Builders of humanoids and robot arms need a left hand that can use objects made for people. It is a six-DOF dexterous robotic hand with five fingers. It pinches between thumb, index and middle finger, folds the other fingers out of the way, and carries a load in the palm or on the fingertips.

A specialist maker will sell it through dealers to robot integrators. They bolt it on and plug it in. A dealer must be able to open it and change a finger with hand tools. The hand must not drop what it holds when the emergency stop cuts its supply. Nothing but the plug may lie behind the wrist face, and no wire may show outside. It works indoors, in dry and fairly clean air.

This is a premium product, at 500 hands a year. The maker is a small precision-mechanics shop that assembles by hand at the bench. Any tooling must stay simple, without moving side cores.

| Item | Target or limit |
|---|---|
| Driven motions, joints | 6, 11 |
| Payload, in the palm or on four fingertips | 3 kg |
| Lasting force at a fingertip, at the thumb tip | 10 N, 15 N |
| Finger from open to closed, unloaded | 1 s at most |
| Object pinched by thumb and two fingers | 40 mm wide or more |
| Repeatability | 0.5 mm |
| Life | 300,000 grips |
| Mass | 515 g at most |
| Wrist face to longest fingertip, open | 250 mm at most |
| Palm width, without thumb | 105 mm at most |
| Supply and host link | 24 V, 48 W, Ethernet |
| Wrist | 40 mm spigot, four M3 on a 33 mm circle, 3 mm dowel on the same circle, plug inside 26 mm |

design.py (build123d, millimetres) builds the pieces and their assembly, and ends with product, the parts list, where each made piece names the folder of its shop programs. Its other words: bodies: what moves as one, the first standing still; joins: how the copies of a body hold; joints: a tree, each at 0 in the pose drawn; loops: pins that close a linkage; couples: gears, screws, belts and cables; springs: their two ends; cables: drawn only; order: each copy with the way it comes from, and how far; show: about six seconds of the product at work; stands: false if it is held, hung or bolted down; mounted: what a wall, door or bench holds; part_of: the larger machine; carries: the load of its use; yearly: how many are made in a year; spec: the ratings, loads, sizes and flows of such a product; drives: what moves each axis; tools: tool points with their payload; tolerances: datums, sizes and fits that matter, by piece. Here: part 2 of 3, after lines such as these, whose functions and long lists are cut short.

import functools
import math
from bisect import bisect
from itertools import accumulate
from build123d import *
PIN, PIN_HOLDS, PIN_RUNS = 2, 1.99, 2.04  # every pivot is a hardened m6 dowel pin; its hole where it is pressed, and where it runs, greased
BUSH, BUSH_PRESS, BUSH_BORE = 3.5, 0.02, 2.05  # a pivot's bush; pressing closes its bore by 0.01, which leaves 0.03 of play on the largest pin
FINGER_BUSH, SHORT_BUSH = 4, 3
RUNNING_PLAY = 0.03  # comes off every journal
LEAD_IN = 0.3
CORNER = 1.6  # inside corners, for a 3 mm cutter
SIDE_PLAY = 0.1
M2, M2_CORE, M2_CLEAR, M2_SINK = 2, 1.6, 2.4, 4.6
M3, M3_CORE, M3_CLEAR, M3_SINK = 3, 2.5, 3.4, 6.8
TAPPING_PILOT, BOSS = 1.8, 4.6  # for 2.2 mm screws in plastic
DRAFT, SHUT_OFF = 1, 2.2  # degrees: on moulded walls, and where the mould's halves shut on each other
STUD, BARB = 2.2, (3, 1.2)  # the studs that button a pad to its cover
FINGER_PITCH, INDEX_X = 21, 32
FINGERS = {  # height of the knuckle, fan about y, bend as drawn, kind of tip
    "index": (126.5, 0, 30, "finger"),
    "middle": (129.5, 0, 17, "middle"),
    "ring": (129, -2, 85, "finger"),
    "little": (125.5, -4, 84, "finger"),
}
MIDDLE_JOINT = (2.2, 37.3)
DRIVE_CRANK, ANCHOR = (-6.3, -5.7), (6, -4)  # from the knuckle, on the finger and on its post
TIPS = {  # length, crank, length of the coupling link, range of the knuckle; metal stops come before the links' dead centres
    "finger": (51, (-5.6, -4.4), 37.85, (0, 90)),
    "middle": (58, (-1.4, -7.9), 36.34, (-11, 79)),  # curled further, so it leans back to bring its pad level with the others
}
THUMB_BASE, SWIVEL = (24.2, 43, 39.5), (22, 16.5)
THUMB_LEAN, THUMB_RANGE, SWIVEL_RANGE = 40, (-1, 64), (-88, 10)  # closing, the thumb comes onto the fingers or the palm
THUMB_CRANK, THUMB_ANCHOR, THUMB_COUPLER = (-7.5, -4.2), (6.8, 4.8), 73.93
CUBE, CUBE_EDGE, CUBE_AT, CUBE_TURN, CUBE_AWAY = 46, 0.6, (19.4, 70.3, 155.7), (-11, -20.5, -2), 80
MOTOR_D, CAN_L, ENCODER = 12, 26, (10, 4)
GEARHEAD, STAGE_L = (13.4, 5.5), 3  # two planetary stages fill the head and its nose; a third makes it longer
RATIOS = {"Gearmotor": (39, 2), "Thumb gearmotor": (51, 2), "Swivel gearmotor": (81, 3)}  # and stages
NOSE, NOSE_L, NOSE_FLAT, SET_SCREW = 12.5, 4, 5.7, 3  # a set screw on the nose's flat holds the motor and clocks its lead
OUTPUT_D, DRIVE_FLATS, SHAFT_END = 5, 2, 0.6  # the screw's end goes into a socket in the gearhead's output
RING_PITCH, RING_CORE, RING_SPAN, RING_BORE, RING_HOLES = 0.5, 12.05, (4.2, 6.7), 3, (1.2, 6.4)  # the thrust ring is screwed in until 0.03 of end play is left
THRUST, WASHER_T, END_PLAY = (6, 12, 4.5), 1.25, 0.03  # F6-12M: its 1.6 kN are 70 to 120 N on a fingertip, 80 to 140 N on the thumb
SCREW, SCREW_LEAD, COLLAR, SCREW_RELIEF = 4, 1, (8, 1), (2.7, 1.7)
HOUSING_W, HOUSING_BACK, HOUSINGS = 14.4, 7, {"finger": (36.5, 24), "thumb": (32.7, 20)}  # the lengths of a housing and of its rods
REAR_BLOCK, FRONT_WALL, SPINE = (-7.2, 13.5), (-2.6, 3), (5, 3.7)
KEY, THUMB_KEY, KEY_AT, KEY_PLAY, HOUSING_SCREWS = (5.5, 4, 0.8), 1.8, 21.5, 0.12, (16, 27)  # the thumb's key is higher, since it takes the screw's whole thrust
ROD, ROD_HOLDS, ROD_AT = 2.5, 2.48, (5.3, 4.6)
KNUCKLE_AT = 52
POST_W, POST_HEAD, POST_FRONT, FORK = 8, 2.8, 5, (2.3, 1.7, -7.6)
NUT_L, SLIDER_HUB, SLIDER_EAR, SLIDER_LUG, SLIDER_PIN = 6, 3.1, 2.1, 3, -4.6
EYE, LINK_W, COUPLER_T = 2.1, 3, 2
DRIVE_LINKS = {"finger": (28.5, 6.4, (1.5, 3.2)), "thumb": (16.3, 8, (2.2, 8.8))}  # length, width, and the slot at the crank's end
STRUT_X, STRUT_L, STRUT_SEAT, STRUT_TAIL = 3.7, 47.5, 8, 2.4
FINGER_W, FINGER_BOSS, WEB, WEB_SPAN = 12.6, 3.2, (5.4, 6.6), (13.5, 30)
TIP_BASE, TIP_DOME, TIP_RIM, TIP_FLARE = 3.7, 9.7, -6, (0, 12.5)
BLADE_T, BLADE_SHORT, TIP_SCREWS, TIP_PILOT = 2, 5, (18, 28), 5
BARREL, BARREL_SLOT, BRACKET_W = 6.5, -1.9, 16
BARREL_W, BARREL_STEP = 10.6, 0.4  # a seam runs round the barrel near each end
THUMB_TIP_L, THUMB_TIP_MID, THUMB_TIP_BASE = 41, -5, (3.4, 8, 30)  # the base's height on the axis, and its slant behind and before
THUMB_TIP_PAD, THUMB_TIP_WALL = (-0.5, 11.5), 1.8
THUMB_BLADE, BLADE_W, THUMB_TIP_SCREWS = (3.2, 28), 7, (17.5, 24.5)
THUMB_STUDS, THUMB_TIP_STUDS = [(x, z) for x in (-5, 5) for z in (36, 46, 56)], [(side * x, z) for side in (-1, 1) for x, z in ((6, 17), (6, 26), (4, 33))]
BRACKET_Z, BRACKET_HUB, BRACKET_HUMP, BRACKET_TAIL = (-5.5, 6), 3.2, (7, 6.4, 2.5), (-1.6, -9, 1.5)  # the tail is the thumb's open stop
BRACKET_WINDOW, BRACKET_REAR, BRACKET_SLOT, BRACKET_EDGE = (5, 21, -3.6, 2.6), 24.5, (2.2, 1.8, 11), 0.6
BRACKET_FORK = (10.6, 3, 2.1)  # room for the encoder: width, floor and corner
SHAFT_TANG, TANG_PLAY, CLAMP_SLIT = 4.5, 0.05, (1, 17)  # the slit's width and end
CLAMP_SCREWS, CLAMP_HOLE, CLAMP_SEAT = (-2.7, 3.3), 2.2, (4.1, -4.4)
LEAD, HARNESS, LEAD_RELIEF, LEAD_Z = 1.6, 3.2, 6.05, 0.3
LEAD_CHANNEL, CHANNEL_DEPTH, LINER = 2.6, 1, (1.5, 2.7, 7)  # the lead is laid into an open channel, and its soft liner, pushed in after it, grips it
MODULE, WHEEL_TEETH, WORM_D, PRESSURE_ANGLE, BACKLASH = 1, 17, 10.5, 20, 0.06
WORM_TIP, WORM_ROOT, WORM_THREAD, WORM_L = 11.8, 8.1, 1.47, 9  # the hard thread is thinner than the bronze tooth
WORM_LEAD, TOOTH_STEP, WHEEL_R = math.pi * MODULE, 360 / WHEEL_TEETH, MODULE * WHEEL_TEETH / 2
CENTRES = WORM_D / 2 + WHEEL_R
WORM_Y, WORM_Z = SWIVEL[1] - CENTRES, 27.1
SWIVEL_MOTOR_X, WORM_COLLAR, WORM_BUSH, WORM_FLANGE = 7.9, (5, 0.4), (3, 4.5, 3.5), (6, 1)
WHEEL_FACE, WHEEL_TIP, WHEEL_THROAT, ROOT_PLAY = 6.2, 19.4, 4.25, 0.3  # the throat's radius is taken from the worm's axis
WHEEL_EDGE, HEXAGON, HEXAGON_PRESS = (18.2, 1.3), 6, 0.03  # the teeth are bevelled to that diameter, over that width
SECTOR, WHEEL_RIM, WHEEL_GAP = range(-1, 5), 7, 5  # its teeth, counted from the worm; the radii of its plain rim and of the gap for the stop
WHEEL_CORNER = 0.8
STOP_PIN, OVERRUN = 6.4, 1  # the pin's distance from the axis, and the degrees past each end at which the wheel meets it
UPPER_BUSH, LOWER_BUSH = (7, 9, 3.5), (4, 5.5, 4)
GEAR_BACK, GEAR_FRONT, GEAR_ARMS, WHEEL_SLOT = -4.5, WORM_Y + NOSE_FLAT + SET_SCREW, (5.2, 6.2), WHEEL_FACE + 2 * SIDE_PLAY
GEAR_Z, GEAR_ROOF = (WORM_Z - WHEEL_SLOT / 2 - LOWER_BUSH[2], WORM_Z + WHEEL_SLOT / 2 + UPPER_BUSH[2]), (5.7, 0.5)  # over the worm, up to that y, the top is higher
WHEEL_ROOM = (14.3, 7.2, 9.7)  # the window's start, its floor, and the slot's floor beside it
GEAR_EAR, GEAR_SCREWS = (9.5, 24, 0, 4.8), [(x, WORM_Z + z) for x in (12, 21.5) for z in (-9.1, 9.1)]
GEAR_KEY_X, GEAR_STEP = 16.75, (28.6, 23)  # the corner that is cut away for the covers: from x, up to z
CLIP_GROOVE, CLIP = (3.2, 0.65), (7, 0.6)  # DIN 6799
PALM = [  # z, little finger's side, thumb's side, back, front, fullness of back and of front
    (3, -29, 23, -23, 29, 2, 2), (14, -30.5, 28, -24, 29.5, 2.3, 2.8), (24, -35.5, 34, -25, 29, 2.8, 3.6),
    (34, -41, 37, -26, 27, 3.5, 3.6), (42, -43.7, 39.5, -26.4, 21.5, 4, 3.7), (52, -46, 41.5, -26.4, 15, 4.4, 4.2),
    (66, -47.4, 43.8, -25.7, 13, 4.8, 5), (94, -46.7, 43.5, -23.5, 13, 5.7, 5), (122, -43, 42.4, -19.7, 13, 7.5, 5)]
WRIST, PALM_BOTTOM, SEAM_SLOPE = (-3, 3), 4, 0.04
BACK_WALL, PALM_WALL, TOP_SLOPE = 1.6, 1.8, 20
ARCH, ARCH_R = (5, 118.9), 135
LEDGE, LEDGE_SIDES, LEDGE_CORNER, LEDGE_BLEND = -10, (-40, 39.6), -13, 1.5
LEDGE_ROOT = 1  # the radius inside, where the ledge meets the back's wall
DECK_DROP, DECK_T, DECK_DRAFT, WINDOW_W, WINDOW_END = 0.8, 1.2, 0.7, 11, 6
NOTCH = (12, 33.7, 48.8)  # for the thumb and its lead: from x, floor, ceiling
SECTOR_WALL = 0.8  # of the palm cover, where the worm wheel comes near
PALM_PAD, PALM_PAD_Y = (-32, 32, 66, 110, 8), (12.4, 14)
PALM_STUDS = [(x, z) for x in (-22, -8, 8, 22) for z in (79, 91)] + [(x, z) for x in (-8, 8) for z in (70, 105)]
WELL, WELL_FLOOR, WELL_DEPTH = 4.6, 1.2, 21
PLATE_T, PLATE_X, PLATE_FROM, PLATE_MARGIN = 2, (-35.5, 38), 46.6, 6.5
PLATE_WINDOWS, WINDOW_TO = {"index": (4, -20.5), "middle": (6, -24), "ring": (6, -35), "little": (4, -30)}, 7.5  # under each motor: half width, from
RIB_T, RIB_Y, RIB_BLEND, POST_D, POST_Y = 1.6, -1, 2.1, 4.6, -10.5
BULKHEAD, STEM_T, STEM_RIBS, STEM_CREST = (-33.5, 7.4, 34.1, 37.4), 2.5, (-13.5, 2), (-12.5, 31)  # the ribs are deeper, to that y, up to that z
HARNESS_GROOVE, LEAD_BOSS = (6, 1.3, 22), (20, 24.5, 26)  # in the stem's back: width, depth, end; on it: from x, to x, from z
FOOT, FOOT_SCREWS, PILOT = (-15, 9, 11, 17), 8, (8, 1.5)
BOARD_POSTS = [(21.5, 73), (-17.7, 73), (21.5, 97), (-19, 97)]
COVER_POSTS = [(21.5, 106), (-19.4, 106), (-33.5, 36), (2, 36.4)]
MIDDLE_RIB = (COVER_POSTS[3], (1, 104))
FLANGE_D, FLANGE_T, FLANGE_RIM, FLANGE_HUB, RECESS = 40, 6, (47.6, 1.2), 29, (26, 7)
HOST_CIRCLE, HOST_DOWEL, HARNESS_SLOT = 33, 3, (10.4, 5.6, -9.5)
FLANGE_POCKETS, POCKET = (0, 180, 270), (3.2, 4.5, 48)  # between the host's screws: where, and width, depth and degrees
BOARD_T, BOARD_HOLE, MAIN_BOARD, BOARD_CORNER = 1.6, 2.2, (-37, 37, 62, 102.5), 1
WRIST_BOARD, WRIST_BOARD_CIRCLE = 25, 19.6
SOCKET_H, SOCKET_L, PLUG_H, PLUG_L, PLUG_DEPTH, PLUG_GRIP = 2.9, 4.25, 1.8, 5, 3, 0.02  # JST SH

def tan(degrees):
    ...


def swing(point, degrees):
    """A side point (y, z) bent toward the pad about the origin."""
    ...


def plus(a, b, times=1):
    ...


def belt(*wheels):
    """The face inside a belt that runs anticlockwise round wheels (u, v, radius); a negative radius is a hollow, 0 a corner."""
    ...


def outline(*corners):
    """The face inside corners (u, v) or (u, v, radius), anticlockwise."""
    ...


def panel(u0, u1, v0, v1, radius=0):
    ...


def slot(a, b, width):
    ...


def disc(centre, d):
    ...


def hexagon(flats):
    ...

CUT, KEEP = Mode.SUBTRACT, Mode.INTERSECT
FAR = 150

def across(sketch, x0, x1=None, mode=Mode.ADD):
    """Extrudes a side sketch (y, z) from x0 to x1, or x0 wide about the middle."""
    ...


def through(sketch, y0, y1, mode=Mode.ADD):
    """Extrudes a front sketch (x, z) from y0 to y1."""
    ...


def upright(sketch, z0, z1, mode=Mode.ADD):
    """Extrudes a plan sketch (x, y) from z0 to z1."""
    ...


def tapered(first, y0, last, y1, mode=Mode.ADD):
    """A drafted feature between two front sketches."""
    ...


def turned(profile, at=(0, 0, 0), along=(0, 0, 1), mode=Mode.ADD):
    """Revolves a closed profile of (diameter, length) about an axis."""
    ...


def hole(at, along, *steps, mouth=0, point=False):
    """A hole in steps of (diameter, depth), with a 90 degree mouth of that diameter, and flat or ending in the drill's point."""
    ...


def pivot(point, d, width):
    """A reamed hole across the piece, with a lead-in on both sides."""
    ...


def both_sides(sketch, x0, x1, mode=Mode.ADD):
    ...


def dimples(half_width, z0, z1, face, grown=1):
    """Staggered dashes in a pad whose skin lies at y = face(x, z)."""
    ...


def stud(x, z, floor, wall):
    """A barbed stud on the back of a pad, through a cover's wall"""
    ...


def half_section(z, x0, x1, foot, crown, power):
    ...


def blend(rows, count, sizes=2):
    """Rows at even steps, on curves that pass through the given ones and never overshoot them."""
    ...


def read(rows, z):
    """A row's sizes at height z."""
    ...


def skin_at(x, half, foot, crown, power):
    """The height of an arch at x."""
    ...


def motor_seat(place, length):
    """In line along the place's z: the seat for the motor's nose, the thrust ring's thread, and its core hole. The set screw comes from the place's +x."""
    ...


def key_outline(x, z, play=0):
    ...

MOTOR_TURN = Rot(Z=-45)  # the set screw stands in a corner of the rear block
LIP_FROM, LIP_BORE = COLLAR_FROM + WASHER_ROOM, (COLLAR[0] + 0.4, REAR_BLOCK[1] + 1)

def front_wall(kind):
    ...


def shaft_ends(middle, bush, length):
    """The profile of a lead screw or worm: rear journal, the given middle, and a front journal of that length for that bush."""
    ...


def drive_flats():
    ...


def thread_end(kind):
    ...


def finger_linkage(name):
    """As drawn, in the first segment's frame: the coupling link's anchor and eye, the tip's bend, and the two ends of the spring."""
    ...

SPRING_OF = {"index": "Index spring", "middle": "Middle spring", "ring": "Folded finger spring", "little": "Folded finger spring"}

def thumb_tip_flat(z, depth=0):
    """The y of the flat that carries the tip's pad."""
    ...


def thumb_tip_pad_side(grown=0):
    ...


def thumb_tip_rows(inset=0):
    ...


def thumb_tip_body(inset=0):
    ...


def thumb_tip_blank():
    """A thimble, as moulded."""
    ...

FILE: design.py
def make_thumb_tip_shell():
    with BuildPart() as part:
        add(thumb_tip_blank())
        for z in THUMB_TIP_SCREWS:
            hole((0, thumb_tip_flat(z) + 0.05, z), (0, -1, 0), (M2_CLEAR, THUMB_TIP_WALL + 0.5), mouth=M2_SINK + 0.2)
        for x, z in THUMB_TIP_STUDS:
            hole((x, 5, z), (0, -1, 0), (STUD, 5.3 - thumb_tip_flat(z, THUMB_TIP_WALL)))
    return part.part


def make_thumb_tip_pad():
    rows = thumb_tip_rows()
    with BuildPart() as part:
        across(thumb_tip_pad_side(), 30)
        add(thumb_tip_body(), mode=KEEP)
        dimples(lambda z: read(rows, z)[0] - 2, THUMB_TIP_PAD[1] + 2.5, THUMB_TIP_L - 9, lambda x, z: skin_at(x, read(rows, z)[0], THUMB_TIP_MID, read(rows, z)[2], 3.6))
        for x, z in THUMB_TIP_STUDS:
            stud(x, z, thumb_tip_flat(z), THUMB_TIP_WALL + 0.03)
    return part.part


def make_thumb_tip_link():
    """The dark barrel that shows in the joint, with a crank and a blade."""
    (thick, end), root = THUMB_BLADE, THUMB_TIP_PAD[1] + 1.5
    face = lambda z, depth=0: thumb_tip_flat(z, THUMB_TIP_WALL + depth)
    with BuildPart() as part:
        for radius, width in ((BARREL, BARREL_W), (BARREL - BARREL_STEP, BRACKET_W)):
            across(belt(
                (*THUMB_CRANK, BUSH / 2 + 1), (0, 0, radius), (0.6, 6.2, 1.8), (face(root) + 4.6, root + 0.5, -4.6), (face(end), end, 0), (face(end, thick), end, 0),
                (face(root, thick) - 6, root - 2, -6), (-8, 1.5, 2.5)), width)
        both_sides(panel(-FAR, FAR, THUMB_TIP_PAD[1] - 2.5, FAR), BLADE_W / 2, BRACKET_W, CUT)
        across(panel(-FAR, FAR, -FAR, BARREL_SLOT), POST_W + 2 * SIDE_PLAY, mode=CUT)
        pivot((0, 0), PIN_HOLDS, BRACKET_W)
        pivot(THUMB_CRANK, BUSH, BRACKET_W)
        for z in THUMB_TIP_SCREWS:
            through(disc((0, z), M2), -10, 5, CUT)
    return part.part


SHAFT_IN_BRACKET = (THUMB_BASE[0] - SWIVEL[0], THUMB_BASE[1] - SWIVEL[1])
TANG_STOP = SHAFT_IN_BRACKET[1] - UPPER_BUSH[0] / 2 + 0.05  # where the shaft's round edge rests on the slit's two lips
LEAD_X = BRACKET_W / 2 - CHANNEL_DEPTH


def bracket_side():
    """The bracket from the side, with its window."""
    (bottom, top), (y0, y1, z0, z1), rear = BRACKET_Z, BRACKET_WINDOW, BRACKET_REAR + BRACKET_W / 2 + 1
    side = belt(
        (0, 0, BRACKET_HUB), BRACKET_TAIL, (4, bottom - 3, -3), (rear, bottom, 0), (rear, top, 0), (BRACKET_HUMP[0] + 4.6, top + 2, -2), BRACKET_HUMP, (2.3, 4.4, -CORNER))
    return side - slot((y0 + (z1 - z0) / 2, (z0 + z1) / 2), (y1 - (z1 - z0) / 2, (z0 + z1) / 2), z1 - z0)


def make_swivel_bracket():
    y1, (slot_w, slot_floor, slot_end), half = BRACKET_WINDOW[1], BRACKET_SLOT, BRACKET_W / 2
    rear, (x, y), (fork_w, fork_floor, corner), (slit, slit_end) = BRACKET_REAR + half, SHAFT_IN_BRACKET, BRACKET_FORK, CLAMP_SLIT
    with BuildPart() as part:
        across(bracket_side(), BRACKET_W)
        chamfer([edge for flank in part.faces().filter_by(Axis.X) for edge in flank.edges()], BRACKET_EDGE)
        upright(belt((-half, -20, 0), (half, -20, 0), (0, BRACKET_REAR, half)), -20, 20, KEEP)
        upright(panel(-fork_w / 2, fork_w / 2, -20, fork_floor, corner), -20, 20, CUT)
        for at in (0, STRUT_X):  # for the coupling link and the spring's strut
            upright(slot((at, -10), (at, slot_end - slot_w / 2), slot_w), slot_floor, 20, CUT)
        across(belt((8.1, 0.6, 2), (9, 12, 2), (2, 12, CORNER), (3.4, 3.6, CORNER)), LEAD_RELIEF, half, CUT)  # the lead's way into the window
        pivot((0, 0), PIN_HOLDS, BRACKET_W)
        hole((-half, *THUMB_ANCHOR), (1, 0, 0), (PIN_HOLDS, BRACKET_W), mouth=PIN_HOLDS + 2 * LEAD_IN)
        across(panel(TANG_STOP, FAR, -20, 20), x - (SHAFT_TANG + TANG_PLAY) / 2, x + (SHAFT_TANG + TANG_PLAY) / 2, CUT)  # a slit clamp on the shaft's tang
        across(panel(slit_end, FAR, -20, 20), x - slit / 2, x + slit / 2, CUT)
        for z in CLAMP_SCREWS:
            hole((-half, y, z), (1, 0, 0), (CLAMP_SEAT[0], half + CLAMP_SEAT[1]), (CLAMP_HOLE, half + x), (M2, BRACKET_W))
        hole((LEAD_X, rear, LEAD_Z), (0, -1, 0), (LEAD_CHANNEL, rear + 2 - y1), point=True)  # the lead's channel, which ends beside the swivel's axis
    return part.part


# ================================================================ thumb swivel
SWIVEL_PLACE = Plane((SWIVEL_MOTOR_X, WORM_Y, WORM_Z), x_dir=(0, 1, 0), z_dir=(1, 0, 0)).location
WORM_MESH = SWIVEL[0] - SWIVEL_MOTOR_X
WORM_SPAN = (WORM_MESH - WORM_L / 2, WORM_MESH + WORM_L / 2)
WORM_SEAT = WORM_SPAN[1] + WORM_COLLAR[1] + WORM_FLANGE[1]  # the floor under the bush's flange
GEAR_END = SWIVEL_MOTOR_X + WORM_SEAT + WORM_BUSH[2] - WORM_FLANGE[1]


def polar(radius, degrees):
    return swing((radius, 0), -degrees)


# Degrees on the wheel, from the tooth that faces the worm: the sector's two ends, the stop pin, and the rim's end
SECTOR_FROM, SECTOR_TO, PIN_HALF = (SECTOR[0] - 0.5) * TOOTH_STEP, (SECTOR[-1] + 0.5) * TOOTH_STEP, math.degrees(math.asin(PIN / 2 / STOP_PIN))
STOP_ANGLE = 360 + SECTOR_FROM + SWIVEL_RANGE[0] - OVERRUN - PIN_HALF
RIM_TO = STOP_ANGLE - SWIVEL_RANGE[1] - OVERRUN - PIN_HALF
STOP_AT = plus(SWIVEL, polar(STOP_PIN, STOP_ANGLE - 90))


def gear_outline(arm):
    """The swivel housing from above, with an arm of that radius round the shaft."""
    return belt(
        (SWIVEL_MOTOR_X, GEAR_BACK, 0), (GEAR_END - 2, GEAR_BACK + 2, 2), (GEAR_END - 2, WHEEL_ROOM[1], 2), (*SWIVEL, arm), (*STOP_AT, EYE),
        (STOP_AT[0] - EYE - 3.1, GEAR_FRONT + 3.1, -3.1), (SWIVEL_MOTOR_X, GEAR_FRONT, 0))


def make_swivel_housing():
    (z0, z1), (ear_from, ear_to, ear_front, ear_l), (room_from, room_floor, room_step) = GEAR_Z, GEAR_EAR, WHEEL_ROOM
    (x, y), low, high, (roof_to, roof) = SWIVEL, WORM_Z - WHEEL_SLOT / 2, WORM_Z + WHEEL_SLOT / 2, GEAR_ROOF
    with BuildPart() as part:
        upright(gear_outline(GEAR_ARMS[0]), z0, low)
        upright(gear_outline(GEAR_ARMS[1]), low, z1 + roof)
        across(panel(roof_to, FAR, z1, FAR), 0, FAR, CUT)
        through(panel(GEAR_STEP[0], FAR, 0, GEAR_STEP[1]), -10, 30, CUT)
        for start in (z0 - ear_l, z1):
            upright(panel(ear_from, ear_to, GEAR_BACK, ear_front), start, start + ear_l)
        through(key_outline(GEAR_KEY_X, WORM_Z, -KEY_PLAY), GEAR_BACK - KEY[2], GEAR_BACK)
        through(panel(room_from, FAR, low, high, CORNER), room_floor, 30, CUT)
        through(panel(room_from - 2, FAR, low, high, CORNER), room_step, 30, CUT)
        motor_seat(SWIVEL_PLACE, WORM_SEAT)
        hole(Plane(SWIVEL_PLACE).from_local_coords((0, 0, WORM_SEAT)), (1, 0, 0), (WORM_BUSH[1], WORM_BUSH[2]), mouth=WORM_BUSH[1] + LEAD_IN)
        hole((x, y, z1), (0, 0, -1), (UPPER_BUSH[1], z1 - WORM_Z), (LOWER_BUSH[1], z1 - z0), mouth=UPPER_BUSH[1] + LEAD_IN)
        hole((*STOP_AT, z1), (0, 0, -1), (PIN_HOLDS, z1 - z0), mouth=PIN_HOLDS + LEAD_IN)
        for screw_x, screw_z in GEAR_SCREWS:
            hole((screw_x, GEAR_BACK, screw_z), (0, 1, 0), (M2, ear_front - GEAR_BACK), mouth=M2 + LEAD_IN)
    return part.part


WORM_GAP = WORM_LEAD - WORM_THREAD - (WORM_D - WORM_ROOT) * tan(PRESSURE_ANGLE)  # at the root
WORM_PROFILE = shaft_ends([
    (WORM_COLLAR[0], RING_SPAN[1]), (WORM_COLLAR[0], WORM_SPAN[0]), (WORM_TIP, WORM_SPAN[0]), (WORM_TIP, WORM_SPAN[1]), (WORM_COLLAR[0], WORM_SPAN[1]),
    (WORM_COLLAR[0], WORM_SPAN[1] + WORM_COLLAR[1] - END_PLAY)], WORM_BUSH, WORM_BUSH[2])


def make_worm():
    """Single start, right hand. Its two collars thrust on bronze: the ring, and the bush's flange."""
    depth = (WORM_TIP - WORM_ROOT) / 2 + 0.2
    mouth = WORM_GAP / 2 + depth * tan(PRESSURE_ANGLE)
    groove = Plane.XZ * outline((WORM_ROOT / 2, -WORM_GAP / 2), (WORM_ROOT / 2 + depth, -mouth), (WORM_ROOT / 2 + depth, mouth), (WORM_ROOT / 2, WORM_GAP / 2))
    one_turn = Solid.sweep(groove, Wire([Edge.make_helix(WORM_LEAD, WORM_LEAD, WORM_D / 2)]), is_frenet=True)
    with BuildPart() as part:
        turned(WORM_PROFILE)
        for k in range(-2, 2):
            add(Pos(Z=WORM_MESH + k * WORM_LEAD) * one_turn, mode=CUT)
        drive_flats()
    return part.part


def wheel_flank(z, s, side):
    """The point of a flank, at height z, on which the worm's thread rolls s from its axis. The gap lies on +x."""
    radius, advance = math.hypot(s, z), WORM_LEAD / (2 * math.pi)
    thread = side * ((WORM_THREAD + BACKLASH) / 2 - (radius - WORM_D / 2) * tan(PRESSURE_ANGLE)) + advance * math.atan2(z, s)
    along = (s - WORM_D / 2) / (side * tan(PRESSURE_ANGLE) * s / radius + advance * z / radius**2)
    return Vector(*swing((CENTRES - s, along), math.degrees((along - thread) / WHEEL_R)), z)


def gap_section(z):
    """One flank inward, the round root, and the other flank outward."""
    tip, floor = (math.sqrt((WORM_TIP / 2 + play) ** 2 - z**2) for play in (0, ROOT_PLAY))
    outside = CENTRES - WHEEL_TIP / 2
    down, up = ([wheel_flank(z, tip + (outside - tip) * k / 6, side) for k in range(7)][::side] for side in (-1, 1))
    middle = down[-1] + up[0]
    root = Vector(middle.X, middle.Y).normalized() * (CENTRES - floor) + Vector(0, 0, z)
    return [Edge.make_spline(down), Edge.make_three_point_arc(down[-1], root, up[0]), Edge.make_spline(up)]


GAP_LEVELS = [k * (WHEEL_FACE + 0.4) / 6 for k in range(-3, 4)]
GAP_ANGLES = [(k - 0.5) * TOOTH_STEP for k in range(SECTOR[0], SECTOR[-1] + 2)]
WHEEL_PROFILE = [(d, side * z) for side in (-1, 1) for d, z in ((0, WHEEL_FACE / 2), (WHEEL_EDGE[0], WHEEL_FACE / 2), (WHEEL_TIP, WHEEL_FACE / 2 - WHEEL_EDGE[1]))[::-side]]


def wheel_cutaway():
    """All but the sector: a plain rim, and a gap whose two ends meet the stop pin."""
    fan = lambda *angles: outline((0, 0), *(polar(30, a) for a in angles))
    gap = fan(RIM_TO, (RIM_TO + SECTOR_FROM + 360) / 2, SECTOR_FROM) - disc((0, 0), 2 * WHEEL_GAP)
    room = gap + (fan(SECTOR_TO, (SECTOR_TO + RIM_TO) / 2, RIM_TO + 5) - disc((0, 0), 2 * WHEEL_RIM))
    return Face(room.face().outer_wire().offset_2d(-WHEEL_CORNER).offset_2d(WHEEL_CORNER))


def wheel_blank():
    with BuildPart() as part:
        turned(WHEEL_PROFILE)
        revolve(Plane.XZ * disc((CENTRES, 0), 2 * WHEEL_THROAT), Axis.Z, mode=CUT)
        upright(wheel_cutaway(), -WHEEL_FACE, WHEEL_FACE, CUT)
    return part.part


def make_worm_wheel():
    """A throated sector whose flanks are the worm's envelope, so that they bear along lines across the face. A ball mill cuts them and leaves round roots"""
    sections = [gap_section(z) for z in GAP_LEVELS]
    gap = Solid.make_loft([Wire([*edges, Edge.make_line(edges[-1] @ 1, edges[0] @ 0)]) for edges in sections])
    with BuildPart() as part:
        add(wheel_blank())
        add([Rot(Z=angle) * gap for angle in GAP_ANGLES], mode=CUT)
        upright(Rot(Z=90) * hexagon(HEXAGON), -WHEEL_FACE, WHEEL_FACE, CUT)
    return part.part


SHAFT_TOP, SHAFT_SHOULDER, SHAFT_HEXAGON = THUMB_BASE[2] + BRACKET_Z[1], WORM_Z + WHEEL_FACE / 2, WORM_Z - WHEEL_FACE / 2 + 0.1
CLIP_Z, SHAFT_FOOT, SHAFT_D = GEAR_Z[0] - SIDE_PLAY - CLIP_GROOVE[1], LOWER_BUSH[0] - RUNNING_PLAY, UPPER_BUSH[0] - RUNNING_PLAY
SHAFT_PROFILE = [
    (0, CLIP_Z - 1.4), (SHAFT_FOOT - 2 * LEAD_IN, CLIP_Z - 1.4), (SHAFT_FOOT, CLIP_Z - 1.4 + LEAD_IN), (SHAFT_FOOT, CLIP_Z), (CLIP_GROOVE[0], CLIP_Z),
    (CLIP_GROOVE[0], CLIP_Z + CLIP_GROOVE[1]), (SHAFT_FOOT, CLIP_Z + CLIP_GROOVE[1]), (SHAFT_FOOT, SHAFT_HEXAGON), (SHAFT_D, SHAFT_HEXAGON),
    (SHAFT_D, SHAFT_TOP - LEAD_IN), (SHAFT_D - 2 * LEAD_IN, SHAFT_TOP), (0, SHAFT_TOP)]


def make_swivel_shaft():
    with BuildPart() as part:
        turned(SHAFT_PROFILE)
        upright(disc((0, 0), 10) - hexagon(HEXAGON + HEXAGON_PRESS), 0, SHAFT_SHOULDER, CUT)
        both_sides(panel(-5, 5, THUMB_BASE[2] + BRACKET_Z[0], FAR), SHAFT_TANG / 2, 5, CUT)
        for z in CLAMP_SCREWS:
            across(disc((0, THUMB_BASE[2] + z), CLAMP_HOLE), 10, mode=CUT)
    return part.part


# ================================================================ palm
KNUCKLES = {name: Pos(INDEX_X - k * FINGER_PITCH, 0, z) * Rot(0, fan, 0) for k, (name, (z, fan, _, _)) in enumerate(FINGERS.items())}
DRIVES = {name: knuckle * Pos(Z=-KNUCKLE_AT) for name, knuckle in KNUCKLES.items()}
BACK, FRONT = -1, 1
PLATE_Y = HOUSING_BACK + PLATE_T


def spot(place, x, y, z):
    return tuple((place * Pos(x, y, z)).position)


def on_plate(name, x, z):
    """Where a point of a finger's drive lies on the frame, as (x, z)."""
    return spot(DRIVES[name], x, 0, z)[::2]


def seam(z):
    """The y at which the two covers meet."""
    return WRIST[1] + (z - PALM_BOTTOM) * SEAM_SLOPE


def arch(y, drop, slope):
    """All that lies under the palm's arched top: at y it is that much lower than the ledge, and it rises toward the palm by that slope."""
    top = Plane((ARCH[0], y, ARCH[1] - drop), x_dir=(1, 0, 0), z_dir=(0, 1, tan(slope)))
    return Solid.make_cylinder(ARCH_R, 120, Plane(top.from_local_coords((0, ARCH_R, -60)), x_dir=(1, 0, 0), z_dir=top.z_dir))


@functools.cache
def palm_body(side, inset=0):
    """The back or the front half of the palm, a little past the seam."""
    rows, sections = blend(PALM, 24, 4), []
    for k, (z, *sizes) in enumerate(rows):
        before, after = rows[max(k - 1, 0)], rows[min(k + 1, len(rows) - 1)]
        x0, x1, back, front = (sizes[i] + (-1) ** i * inset * math.hypot(1, (after[i + 1] - before[i + 1]) / (after[0] - before[0])) for i in range(4))
        crown, power = (back, sizes[4]) if side == BACK else (front, sizes[5])
        sections.append(half_section(z, x0, x1, seam(z) - side * (0.2 + inset / 4), crown, power))
    return Solid.make_loft(sections)


def cover_side(side):
    """A cover from the side: from the seam out, above the wrist's rim."""
    corners = [(seam(PALM_BOTTOM), PALM_BOTTOM), (seam(PALM_BOTTOM) + side * 40, PALM_BOTTOM + 40 * tan(SHUT_OFF)), (side * 40, 130), (seam(130), 130)]
    return outline(*corners[::side])


def round_off_top(part):
    """Blends a cover's arched top into its skin."""
    top = part.faces().filter_by(GeomType.CYLINDER).sort_by(Axis.Z)[-1]
    fillet(top.edges().sort_by(SortBy.LENGTH)[-1], LEDGE_BLEND)


def back_cover_form(inset=0):
    with BuildPart() as part:
        across(cover_side(BACK), 120)
        add(arch(LEDGE, 0, SHUT_OFF), mode=KEEP)
        add(palm_body(BACK, inset), mode=KEEP)
        round_off_top(part)
    return part.part


def make_back_cover():
    left, right = LEDGE_SIDES
    with BuildPart() as room:
        add(arch(LEDGE, BACK_WALL, DRAFT))
        upright(outline((left, LEDGE, 3), (19, LEDGE, 40), (right - 0.4, LEDGE_CORNER - 1, 4), (right + 0.4, 12), (left - 0.8, 12)), 100, 125)
        add(palm_body(BACK, BACK_WALL), mode=KEEP)
        underside = room.faces().filter_by(GeomType.CYLINDER).sort_by(SortBy.AREA)[-1]
        fillet(underside.edges().sort_by(SortBy.LENGTH)[-1], LEDGE_ROOT)
        for point in COVER_POSTS:
            tapered(disc(point, BOSS + 0.5), -30, disc(point, BOSS), POST_Y, CUT)
    with BuildPart() as part:
        add(back_cover_form())
        add(room.part, mode=CUT)
        for x, z in COVER_POSTS:
            x0, x1, back, _, fullness, _ = read(PALM, z)
            depth = POST_Y - skin_at(x - (x0 + x1) / 2, (x1 - x0) / 2, seam(z), back, fullness) - BACK_WALL - 0.3
            mouth = TAPPING_PILOT + 0.05
            turned([(0, 0), (M2_CLEAR, 0), (mouth, LEAD_IN), (mouth - depth * tan(1.1), depth), (0, depth)], (x, POST_Y, z), (0, -1, 0), CUT)
    return part.part


def notch(grown, y0):
    """The thumb's notch in the palm cover, or the wall round it, from y0 out."""
    x, floor, ceiling = NOTCH
    a, b = (panel(x - grown - k * tan(SHUT_OFF), 60, floor - grown - k * tan(SHUT_OFF), ceiling + grown + k * tan(SHUT_OFF), 2 + grown) for k in (y0 - 4, 30))
    return a, y0, b, 34


def palm_pad_outline(grown=0):
    x0, x1, z0, z1, radius = PALM_PAD
    return panel(x0 - grown, x1 + grown, z0 - grown, z1 + grown, radius + grown)


TOP_SEAM = seam(ARCH[1] - 3)
SEAM_RISE = (TOP_SEAM - LEDGE) * tan(SHUT_OFF)


def palm_cover_form(inset=0):
    with BuildPart() as part:
        across(cover_side(FRONT), 120)
        add(arch(TOP_SEAM, inset - SEAM_RISE, -TOP_SLOPE), mode=KEEP)
        add(palm_body(FRONT, inset), mode=KEEP)
        round_off_top(part)
        tapered(*notch(0, 0), CUT)
    return part.part


def deck():
    """The comb between the fingers, a step below the ledge."""
    left, right = LEDGE_SIDES
    with BuildPart() as part:
        upright(outline((left + 0.4, LEDGE + 0.2, 3), (right - 0.5, LEDGE + 0.2, 1), (right - 0.1, 8.5), (left - 0.1, 8.5)), 100, 125)
        add(arch(LEDGE, DECK_DROP, DECK_DRAFT), mode=KEEP)
        add(arch(LEDGE, DECK_DROP + DECK_T, -DECK_DRAFT), mode=CUT)
        half = WINDOW_W / 2
        for knuckle in KNUCKLES.values():
            window = outline((-half - 0.3, LEDGE - 2), (half + 0.3, LEDGE - 2), (half, WINDOW_END, 1), (-half, WINDOW_END, 1))
            add(knuckle * Solid.extrude(Pos(Z=-25) * window, (0, 0, 25)), mode=CUT)
    return part.part


def sector_room(grown=0):
    """Where the worm wheel's teeth sweep along the palm cover"""
    (x, y), half = SWIVEL, WHEEL_SLOT / 2 + 0.3 + grown
    with BuildPart() as room:
        mouth, floor = (panel(x, x + WHEEL_TIP / 2 + 0.5 + grown + draft, WORM_Z - half - draft, WORM_Z + half + draft) for draft in (y * tan(DRAFT), 0))
        tapered(mouth, 0, floor, y + 3 + grown)
        add(palm_body(FRONT, SECTOR_WALL - grown), mode=KEEP)
    return room.part


def make_palm_cover():
    (x, y), arm = SWIVEL, GEAR_ARMS[1]
    with BuildPart() as room:
        add(arch(LEDGE, DECK_DROP + DECK_T, -DECK_DRAFT))
        add(arch(TOP_SEAM, PALM_WALL - SEAM_RISE, -TOP_SLOPE), mode=KEEP)
        add(palm_body(FRONT, PALM_WALL), mode=KEEP)
        tapered(*notch(BACK_WALL, GEAR_FRONT + 0.6), CUT)
        sill = [panel(GEAR_END + 0.5 - k * tan(DRAFT), 60, NOTCH[1] - BACK_WALL - k * tan(SHUT_OFF), NOTCH[1] + 1) for k in (-4, 12)]
        tapered(sill[0], 0, sill[1], 16, CUT)
        upright(belt((x - arm - 8, 0, 0), (GEAR_END + 1.5, 0, 0), (x, y, arm + 0.5), (*STOP_AT, EYE + 0.5)), NOTCH[1] - 4, NOTCH[1] + 0.5)
        add(sector_room())
        for point in BOARD_POSTS + COVER_POSTS:  # wells for the screws of both covers
            tapered(disc(point, WELL + 2.4), PLATE_Y, disc(point, WELL + 2.4 + 2 * WELL_DEPTH * tan(DRAFT)), PLATE_Y + WELL_DEPTH, CUT)
    with BuildPart() as part:
        add(palm_cover_form())
        add(room.part, mode=CUT)
        add(deck())
        through(palm_pad_outline(0.1), PALM_PAD_Y[0], 20, CUT)
        for point in PALM_STUDS:
            through(disc(point, STUD), 10, 20, CUT)
        for x, z in BOARD_POSTS + COVER_POSTS:
            turned([(0, 0), (M2_CLEAR, 0), (M2_CLEAR, WELL_FLOOR), (WELL, WELL_FLOOR), (WELL + 2 * WELL_DEPTH * tan(DRAFT), WELL_DEPTH), (0, WELL_DEPTH)], (x, PLATE_Y, z), (0, 1, 0), CUT)
    return part.part

def make_palm_pad():
    x0, x1, z0, z1, _ = PALM_PAD
    floor, face = PALM_PAD_Y
    with BuildPart() as part:
        through(palm_pad_outline(), floor, face)
        fillet(part.faces().sort_by(Axis.Y)[-1].edges(), 1)
        dimples(lambda z: (x1 - x0) / 2 - 3, z0 + 4, z1 - 4, lambda x, z: face, grown=2.8)
        for point in PALM_STUDS:
            stud(*point, floor, floor - PALM[-1][4] + PALM_WALL + 0.06)
    return part.part


# ================================================================ frame and wrist
STEM_Y, STEM_TOP = GEAR_BACK - STEM_T, GEAR_Z[1] + GEAR_EAR[3] + 0.2
LEAD_GRIP = ((LEAD_BOSS[0] + LEAD_BOSS[1]) / 2, POST_Y + CHANNEL_DEPTH, LEAD_BOSS[2])


def bulkhead(x0, corner):
    """From x0 on; past the last cover post it rises to the stem's top."""
    (_, x1, z0, z1), step = BULKHEAD, COVER_POSTS[3][0] - POST_D / 2
    return outline((x0, z0, corner), (x1, z0, 1.8), (x1, STEM_TOP), (step, STEM_TOP, 3), (step - 3, z1, 3), (x0, z1, corner))


def frame_ribs():
    """The bulkhead and the three ribs between the drives, blended into the posts."""
    head_z = BULKHEAD[3] - 2
    with BuildSketch() as ribs:
        add(bulkhead(BULKHEAD[0], CORNER))
        for ends in (((BOARD_POSTS[0][0], PLATE_FROM + 2), BOARD_POSTS[2]), MIDDLE_RIB, ((BOARD_POSTS[1][0] + 1.6, head_z), BOARD_POSTS[3])):
            add(slot(*ends, RIB_T))
        with Locations(BOARD_POSTS + COVER_POSTS[2:]):
            Circle(POST_D / 2)
    return Sketch([Face(face.outer_wire().offset_2d(RIB_BLEND).offset_2d(-RIB_BLEND)) for face in ribs.faces()])


def make_palm_frame():
    """A ribbed plate for the four finger drives, a bulkhead, a stem for the swivel gear and a foot on the wrist."""
    (left, right), (head_x0, head_x1, head_z0, head_z1), (foot_x0, foot_x1, foot_z0, foot_z1) = PLATE_X, BULKHEAD, FOOT
    (_, ear_to, _, ear_l), top = GEAR_EAR, HOUSING_SCREWS[1] + PLATE_MARGIN
    groove_w, groove_depth, groove_end = HARNESS_GROOVE
    with BuildPart() as part:
        through(outline(
            (head_x0, head_z0), (head_x1, head_z0, 1.8), (head_x1, PLATE_FROM, CORNER), (right, PLATE_FROM, 4), (right, on_plate("index", 0, top)[1], 3),
            (*on_plate("middle", 0, top), 20), (*on_plate("ring", 0, top), 20), (left, on_plate("little", 0, top)[1], 3), (left + 2, 70, 20)), HOUSING_BACK, PLATE_Y)
        for name, (half, start) in PLATE_WINDOWS.items():
            through(outline(*((*on_plate(name, x, z), 3) for x, z in ((-half, start), (half, start), (half, WINDOW_TO), (-half, WINDOW_TO)))), 0, 20, CUT)
        through(frame_ribs(), RIB_Y, HOUSING_BACK)
        through(outline(
            (foot_x0, foot_z0), (foot_x1, foot_z0), (foot_x1, GEAR_Z[0] - ear_l, 3), (ear_to + 0.5, GEAR_Z[0] - ear_l, 2.4), (ear_to + 0.5, STEM_TOP, 2.4),
            (head_x1 - 3, STEM_TOP), (head_x1 - 3, head_z0), (foot_x0 - 5, head_z0), (foot_x0, head_z0 - 8, 8)), STEM_Y, GEAR_BACK)
        through(bulkhead(foot_x0 - 5, 0), STEM_Y, RIB_Y)
        through(panel(*FOOT, 0), GEAR_BACK, PLATE_Y)
        for x in STEM_RIBS:
            through(slot((x, foot_z0 + 3), (x, head_z1 - 2), STEM_T), POST_Y, STEM_Y)
            through(slot((x, foot_z0 + 3), (x, STEM_CREST[1]), STEM_T), STEM_CREST[0], POST_Y)
        through(slot((WRIST[0], 0), (WRIST[0], groove_end), groove_w), STEM_Y, STEM_Y + groove_depth, CUT)
        through(panel(*LEAD_BOSS, LEAD_BOSS[2] + LINER[2]), POST_Y, STEM_Y)
        hole(LEAD_GRIP, (0, 0, 1), (LEAD_CHANNEL, LINER[2]))
        for point in BOARD_POSTS + COVER_POSTS:
            through(disc(point, POST_D), POST_Y, PLATE_Y)
        for x, z in BOARD_POSTS:
            hole((x, PLATE_Y, z), (0, -1, 0), (M2, 4.5), (M2_CORE, 6), point=True)
            hole((x, POST_Y, z), (0, 1, 0), (M2, 4.5), (M2_CORE, 6), point=True)
        for point in COVER_POSTS:
            through(disc(point, M2_CLEAR), -20, 20, CUT)
        for name, drive in DRIVES.items():
            ends = [on_plate(name, 0, KEY_AT + k * (KEY[0] - KEY[1]) / 2) for k in (-1, 1)]
            through(slot(*ends, KEY[1]), 0, 20, CUT)
            for z in HOUSING_SCREWS:
                hole(spot(drive, 0, PLATE_Y, z), (0, -1, 0), (M2_CLEAR, PLATE_T), mouth=M2_SINK)
        through(key_outline(GEAR_KEY_X, WORM_Z), -20, 0, CUT)
        for x, z in GEAR_SCREWS:
            hole((x, STEM_Y, z), (0, 1, 0), (M2_CLEAR, STEM_T), mouth=M2_SINK)
        hole((*WRIST, foot_z0), (0, 0, 1), (PILOT[0], foot_z1 - foot_z0), mouth=PILOT[0] + 2 * LEAD_IN)
        for side in (-1, 1):
            hole((WRIST[0] + side * FOOT_SCREWS, WRIST[1], foot_z0), (0, 0, 1), (M3, foot_z1 - foot_z0), mouth=M3 + LEAD_IN)
    return part.part


def circle_of_four(d):
    return [swing((0, d / 2), 45 + 90 * k) for k in range(4)]


FLANGE_TOP = FOOT[2]
FLANGE_PROFILE = [
    (0, RECESS[1]), (RECESS[0], RECESS[1]), (RECESS[0], 0.5), (RECESS[0] + 1, 0), (FLANGE_D - 1, 0), (FLANGE_D, 0.5), (FLANGE_D, FLANGE_T - FLANGE_RIM[1]),
    (FLANGE_RIM[0], FLANGE_T - FLANGE_RIM[1]), (FLANGE_RIM[0], FLANGE_T), (FLANGE_HUB, FLANGE_T), (FLANGE_HUB, FLANGE_TOP), (PILOT[0] - 0.02, FLANGE_TOP),
    (PILOT[0] - 0.02, FLANGE_TOP + PILOT[1] - LEAD_IN), (PILOT[0] - 2 * LEAD_IN, FLANGE_TOP + PILOT[1]), (0, FLANGE_TOP + PILOT[1])]


def make_wrist_flange():
    """The host takes it by a 40 mm spigot, four M3 on a 33 mm circle and a 3 mm dowel."""
    (length, width, y), (pocket_w, depth, span) = HARNESS_SLOT, POCKET
    with BuildPart() as part:
        turned(FLANGE_PROFILE)
        with BuildSketch():
            for degrees in FLANGE_POCKETS:
                SlotArc(Edge.make_circle(HOST_CIRCLE / 2, start_angle=degrees - span / 2, end_angle=degrees + span / 2), pocket_w)
        extrude(amount=depth, mode=CUT)
        for point in circle_of_four(HOST_CIRCLE):
            hole((*point, 0), (0, 0, 1), (M3, FLANGE_T), mouth=M3 + LEAD_IN)
        hole((0, HOST_CIRCLE / 2, 0), (0, 0, 1), (HOST_DOWEL, FLANGE_T), mouth=HOST_DOWEL + LEAD_IN)
        for point in circle_of_four(WRIST_BOARD_CIRCLE):
            hole((*point, RECESS[1]), (0, 0, 1), (M2, FLANGE_TOP - RECESS[1]), mouth=M2 + LEAD_IN)
        for side in (-1, 1):
            hole((side * FOOT_SCREWS, 0, RECESS[1]), (0, 0, 1), (M3_CLEAR, FLANGE_TOP - RECESS[1]), mouth=M3_SINK)
        upright(panel(-length / 2, length / 2, y - width / 2, y + width / 2, CORNER), RECESS[1], 20, CUT)
    return part.part


def make_main_board():
    """Its x and y are the hand's x and z; its parts face the back cover."""
    with BuildPart() as part:
        with BuildSketch():
            add(panel(*MAIN_BOARD, BOARD_CORNER))
            with Locations(BOARD_POSTS):
                Circle(BOARD_HOLE / 2, mode=CUT)
        extrude(amount=BOARD_T)
    return part.part


def make_wrist_board():
    with BuildPart() as part:
        with BuildSketch():
            Circle(WRIST_BOARD / 2)
            with Locations(circle_of_four(WRIST_BOARD_CIRCLE)):
                Circle(BOARD_HOLE / 2, mode=CUT)
        extrude(amount=BOARD_T)
    return part.part


# ================================================================ bought parts
def motor_length(piece):
    return GEARHEAD[1] + (RATIOS[piece][1] - 2) * STAGE_L + CAN_L + ENCODER[1]


def make_motor(piece):
    """Encoder, motor and planetary head in one, with a plain nose."""
    end = -motor_length(piece)
    back, head = end + ENCODER[1], end + ENCODER[1] + CAN_L
    with BuildPart() as part:
        turned([(0, end), (ENCODER[0] - 1, end), (ENCODER[0], end + 0.5), (ENCODER[0], back), (MOTOR_D - 0.6, back), (MOTOR_D, back + 0.3),
                (MOTOR_D, head), (GEARHEAD[0] - 0.6, head), (GEARHEAD[0], head + 0.3), (GEARHEAD[0], 0), (NOSE - 0.02, 0), (NOSE - 0.02, NOSE_L - LEAD_IN),
                (NOSE - 2 * LEAD_IN, NOSE_L), (OUTPUT_D + 0.06, NOSE_L), (OUTPUT_D + 0.06, -1), (0, -1)])
        across(panel(-10, 10, 0.5, 10), NOSE_FLAT, 10, CUT)
    return part.part


def make_motor_shaft():
    with BuildPart() as part:
        upright(disc((0, 0), OUTPUT_D), -0.95, NOSE_L - 0.1)
        upright(disc((0, 0), RING_BORE + 0.05) & panel(-DRIVE_FLATS / 2 - 0.03, DRIVE_FLATS / 2 + 0.03, -5, 5), SHAFT_END - 0.4, NOSE_L, CUT)
    return part.part


@functools.cache
def make_tube(bore, outside, length):
    with BuildPart() as part:
        turned([(bore, 0), (outside - 0.3, 0), (outside, 0.15), (outside, length - 0.15), (outside - 0.3, length), (bore, length)])
    return part.part


def make_housing_washer():
    """Of a thrust bearing, with its caged balls."""
    bore, outside, high = THRUST
    with BuildPart() as part:
        turned([(bore + 0.2, 0), (outside, 0), (outside, WASHER_T), (outside - 0.6, WASHER_T), (outside - 0.6, high - WASHER_T - END_PLAY), (bore + 0.2, high - WASHER_T - END_PLAY)])
    return part.part


def make_shaft_washer():
    bore, outside, high = THRUST
    with BuildPart() as part:
        turned([(bore, high - WASHER_T), (outside - 0.2, high - WASHER_T), (outside - 0.2, high), (bore, high)])
    return part.part


def make_flanged_bush(sizes, rim):
    (bore, outside, length), (flange, thick) = sizes, rim
    with BuildPart() as part:
        turned([(bore, -thick), (flange, -thick), (flange, 0), (outside, 0), (outside, length - thick - 0.15), (outside - 0.3, length - thick), (bore, length - thick)])
    return part.part


def make_pin(d, length):
    edge = d / 10
    with BuildPart() as part:
        turned([(0, 0), (d - 2 * edge, 0), (d, edge), (d, length - edge), (d - 2 * edge, length), (0, length)])
    return part.part


def make_countersunk(d, length):
    head, high, key = {M2: (4.48, 1.24, 1.3), M3: (6.72, 1.86, 2)}[d]
    with BuildPart() as part:
        turned([(0, -length), (0.8 * d, -length), (d, d / 10 - length), (d, -high), (head, 0), (0, 0)])
        upright(hexagon(key), -0.7 * high, 0, CUT)
    return part.part


def cross_recess(z0, z1):
    for arm in (panel(-1, 1, -0.25, 0.25), panel(-0.25, 0.25, -1, 1)):
        upright(arm, z0, z1, CUT)


def make_cross_countersunk(length):
    """ISO 7046, M2."""
    with BuildPart() as part:
        turned([(0, -length), (1.6, -length), (M2, 0.2 - length), (M2, -1.2), (3.8, -0.3), (3.8, 0), (0, 0)])
        cross_recess(-0.8, 0)
    return part.part


def make_pan_head(d, length, head, high, point):
    with BuildPart() as part:
        turned([(0, -length), (max(d - 2 * point, 0.4), -length), (d, point - length), (d, 0), (head, 0), (head, high / 2), (0.62 * head, high), (0, high)])
        cross_recess(high / 2, high)
    return part.part


def make_cap_screw(length):
    with BuildPart() as part:
        turned([(0, -length), (1.5, -length), (M2, 0.24 - length), (M2, 0), (3.8, 0), (3.8, 1.8), (3.5, 2), (0, 2)])
        upright(hexagon(1.5), 0.8, 2, CUT)
    return part.part


def make_set_screw():
    with BuildPart() as part:
        turned([(0, -SET_SCREW), (1.5, -SET_SCREW), (M2, 0.24 - SET_SCREW), (M2, 0), (0, 0)])
        upright(hexagon(0.9), -1.17, 0, CUT)
    return part.part


def make_clip():
    with BuildPart() as part:
        upright(disc((0, 0), CLIP[0]) - disc((0, 0), CLIP_GROOVE[0]) - outline((-1.35, 0), (1.35, 0), (1.35, 1.5), (2.4, 4), (-2.4, 4), (-1.35, 1.5)), 0, CLIP[1])
    return part.part


def make_socket(ways):
    """JST SH, side entry: it stands on z = 0 with its mouth at y = 0."""
    with BuildPart() as part:
        upright(panel(-ways / 2 - 1, ways / 2 + 1, 0, SOCKET_L), 0, SOCKET_H)
        upright(panel(-ways / 2 - 0.4, ways / 2 + 0.4, -1, PLUG_DEPTH), 0.5, 0.5 + PLUG_H, CUT)
    return part.part


def make_plug(ways):
    with BuildPart() as part:
        upright(panel(-ways / 2 - 0.4 - PLUG_GRIP, ways / 2 + 0.4 + PLUG_GRIP, 0, PLUG_DEPTH), 0.5, 0.5 + PLUG_H)
        upright(panel(-ways / 2 - 0.5, ways / 2 + 0.5, PLUG_DEPTH - PLUG_L, 0), 0.1, SOCKET_H)
    return part.part


def make_cube():
    with BuildPart() as part:
        Box(CUBE, CUBE, CUBE)
        fillet(part.edges(), CUBE_EDGE)
    return part.part


# ================================================================ where every copy goes, and in which order
PLACES, BODIES, JOINS, JOINTS, LOOPS, COUPLES, MOTORS, SPRINGS, ORDER = {}, {"palm": []}, [], [], [], [], [], [], []
X, Y, Z = Vector(1, 0, 0), Vector(0, 1, 0), Vector(0, 0, 1)
HAND = Location()
PINS = {4: "Cover pin", 6: "Slider pin", 8: "Short pin", 12: "Crank pin", 14: "Anchor pin", 16: "Joint pin", 22: "Thumb pin"}


def put(piece, body, place, **joined):
    """Places one more copy of a piece on a body, joined as in press=[copies], and gives the copy's name."""
    PLACES.setdefault(piece, []).append(place)
    copy = f"{piece}-{len(PLACES[piece])}"
    BODIES.setdefault(body, []).append(copy)
    JOINS.extend([copy, other, how] for how, others in joined.items() for other in others)
    return copy


def way(place, direction):
    return [round(v, 5) for v in (place * Pos(direction)).position - place.position]


def step(copies, place, *moves):
    """Copies that come in along those moves, given in that place's frame from the seat outward."""
    copies = [copies] if isinstance(copies, str) else list(copies)
    if len(moves) == 1:
        return {"put": copies, "from": way(place, moves[0].normalized()), "travel": moves[0].length}
    return {"put": copies, "path": [way(place, move) for move in moves]}


def facing(place, at, head):
    """The place of a screw or ring at that point, with its z that way."""
    return place * Plane(at, z_dir=head).location


def pin(body, place, point, length, *pressed):
    return put(PINS[length], body, facing(place, (-length / 2, *point), X), press=pressed)


def link_place(place, start, end, x):
    """A flat link from one side point to another; its y is toward the back if it runs up, toward the pad if it runs down."""
    return place * Plane((x, *start), x_dir=(0, *plus(end, start, -1)), z_dir=X).location


def pointing(place, start, end, x=0):
    """The place of a drive link or spring whose z runs from one side point to another."""
    return place * Plane((x, *start), x_dir=X, z_dir=(0, *plus(end, start, -1))).location


def joint(name, on, place, point, axis, limits=None, kind="hinge"):
    JOINTS.append({"name": name, "type": kind, "on": on, "moves": name, "at": spot(place, 0, *point), "axis": way(place, axis), **({"range": limits} if limits else {})})


def loop(a, b, place, point):
    LOOPS.append({"between": [a, b], "at": spot(place, 0, *point), "axis": way(place, X)})


def bushes(piece, body, place, points, inner, *pressed):
    """Pressed into the metal link by a stepped mandrel; they hold the plastic over it by standing in its holes, not by their grip"""
    return [[put(piece, body, facing(place, (side * inner, *point), X * side), press=pressed) for point in points] for side in (1, -1)]


def rotor(name, body, place, shaft_piece, motor_piece):
    """A lead screw or worm, its thrust ring and its motor. Gives the shaft, the motor's two parts, and the steps of ring and set screw."""
    shaft, motor = put(shaft_piece, name, place), [put(motor_piece, body, place), put(f"{motor_piece} shaft", name, place)]
    joint(name, body, place, (0, 0), Z)
    set_screw = put("Motor set screw, patch lock", body, facing(place, (NOSE_FLAT + SET_SCREW, 0, NOSE_L / 2), X))
    return shaft, motor, step(put("Thrust ring, thread lock", body, place), place, Z * -10), step(set_screw, place, X * 8)


def screw_drive(name, body, place, kind, crank):
    """A drive whose link reaches a crank pin at that side point. Gives its housing, motor and link, and its steps."""
    (length, width, _), own = DRIVE_LINKS[kind], (lambda piece: f"Thumb {piece.lower()}") if kind == "thumb" else str
    height = crank[1] - math.sqrt(length**2 - (crank[0] - SLIDER_PIN) ** 2)
    housing = put(f"{kind.capitalize()} housing", body, place)
    screw, motor, ring, set_screw = rotor(f"{name} screw", body, place * MOTOR_TURN, own("Lead screw"), own("Gearmotor"))
    bearing = [put(f"Thrust bearing {side} washer", on, place * Pos(Z=RING_SPAN[1])) for side, on in (("housing", body), ("shaft", f"{name} screw"))]
    front = put("Front bush", body, place * Pos(Z=front_wall(kind)), press=[housing])
    slider = put("Slider", f"{name} slider", place * Pos(Z=height))
    rods = [put(own("Guide rod"), body, place * Pos(side * ROD_AT[0], ROD_AT[1], LIP_FROM), press=[housing]) for side in (-1, 1)]
    link = put(own("Drive link"), f"{name} drive link", pointing(place, (SLIDER_PIN, height), crank))
    slider_pin = pin(f"{name} drive link", place, (SLIDER_PIN, height), int(width), link)
    # The slider's range is its room on the screw; the digit's own stops end its travel a little sooner
    room = (REAR_BLOCK[1] + NUT_L / 2, thread_end(kind) + END_PLAY - NUT_L / 2)
    joint(f"{name} slider", body, place, (0, height), Z, [z - height for z in room], "slide")
    joint(f"{name} drive link", f"{name} slider", place, (SLIDER_PIN, height), X)
    COUPLES.append({"follows": f"{name} screw", "drive": f"{name} slider", "ratio": -360 / SCREW_LEAD, "between": [screw, slider]})
    steps = [{"put": [housing]}, step(front, place, Z * -8, Y * -15), step(slider, place, Z * (sum(room) / 2 - height), Y * -18), step(rods, place, Z * -38),
             step(screw, place, Z * -38), step(bearing, place, Z * -14), ring, step(link, place, Y * -10), step(slider_pin, place, X * 14), step(motor, place, Z * -12), set_screw]
    return housing, motor, link, steps


def finger(name):
    """One finger with its drive, built aside as a module. Gives its tip's place."""
    _, _, bend, kind = FINGERS[name]
    _, crank, _, limits = TIPS[kind]
    knuckle, drive, tip, own = KNUCKLES[name], DRIVES[name], f"{name} tip", (lambda piece: f"Middle {piece.lower()}") if kind == "middle" else str
    anchor, eye, tip_bend, hooks = finger_linkage(name)
    first = knuckle * Rot(-bend, 0, 0)
    second = first * Pos(0, *MIDDLE_JOINT) * Rot(-tip_bend, 0, 0)
    joint(name, "palm", knuckle, (0, 0), -X, [v - bend for v in limits])
    joint(tip, name, second, (0, 0), -X)
    joint(f"{name} coupler", "palm", knuckle, ANCHOR, -X)
    housing, motor, drive_link, steps = screw_drive(name, "palm", drive, "finger", plus(swing(DRIVE_CRANK, bend), (0, KNUCKLE_AT)))
    loop(f"{name} drive link", name, first, DRIVE_CRANK)
    loop(f"{name} coupler", tip, second, crank)
    # Gearhead (0.81), thread (0.35), guides and pins (0.85) pass on 24%: the slider pushes 235 N lasting, 253 N at the current limit, and runs 14 mm/s without load.
    # On an arm of 5.2 to 8.6 mm, less the spring, that is at least 1.1 N m and 10 N at the tip lasting, and 1.2 N m at the limit
    MOTORS.append({"joint": name, "by": motor, "rated": 0.9, "peak": 1.2, "speed": 105})

    link, sleeve = put("Finger link", name, first), put("Finger sleeve", name, first)
    pad = put("Finger pad", name, first, glue=[link])
    right, left = bushes("Finger bush", name, first, [(0, 0), MIDDLE_JOINT], POST_W / 2 + SIDE_PLAY, link, sleeve)
    crank_right, crank_left = bushes("Crank bush", name, first, [DRIVE_CRANK], FINGER_W / 2 - SHORT_BUSH, link)
    tang, shell = put(own("Tip link"), tip, second), put(own("Tip shell"), tip, second)
    tip_pad = put(own("Tip pad"), tip, second, glue=[tang], snap=[tang])  # bonded over silicone primer
    screws = [put("Tip screw", tip, facing(second, (0, TIP_RIM, z), Y)) for z in TIP_SCREWS]
    coupler = put(own("Coupling link"), f"{name} coupler", link_place(first, anchor, eye, -COUPLER_T / 2))
    spring = put(SPRING_OF[name], f"{name} coupler", pointing(first, *hooks[::-1]))
    SPRINGS.append({"copy": spring, "from": [f"{name} coupler", spot(first, 0, *hooks[1])], "to": [f"{name} drive link", spot(first, 0, *hooks[0])]})
    out_of_fork = Vector(0, *plus(eye, anchor, -1)).normalized() * (WEB_SPAN[0] - EYE - 0.7 - anchor[1])
    ORDER.append({"group": tip, "steps": [
        {"put": [tang]}, step(shell, second, Y * -20), step(screws, second, Y * 12), step(tip_pad, second, Y * 10), step(coupler, first, Z * -25),
        step(pin(tip, second, crank, 8, tang), second, X * 14)]})
    ORDER.append({"group": f"{name} link", "steps": [{"put": [link]}, step(crank_right, first, X * 8), step(crank_left, first, X * -8)]})
    ORDER.append({"group": name, "steps": [
        *steps, step(f"@{name} link", first, Z * 20), step(f"@{tip}", first, out_of_fork, Y * -25),
        step(pin("palm", knuckle, ANCHOR, 8, housing), knuckle, X * 14), step(spring, first, Y * -12),
        step(pin(f"{name} drive link", first, DRIVE_CRANK, 12, drive_link), first, X * 16), step(sleeve, first, Y * -24), step(right, first, X * 8), step(left, first, X * -8),
        step([pin("palm", knuckle, (0, 0), 16, housing), pin(tip, second, (0, 0), 16, tang)], first, X * 20), step(pad, first, Y * 8)]})
    return second
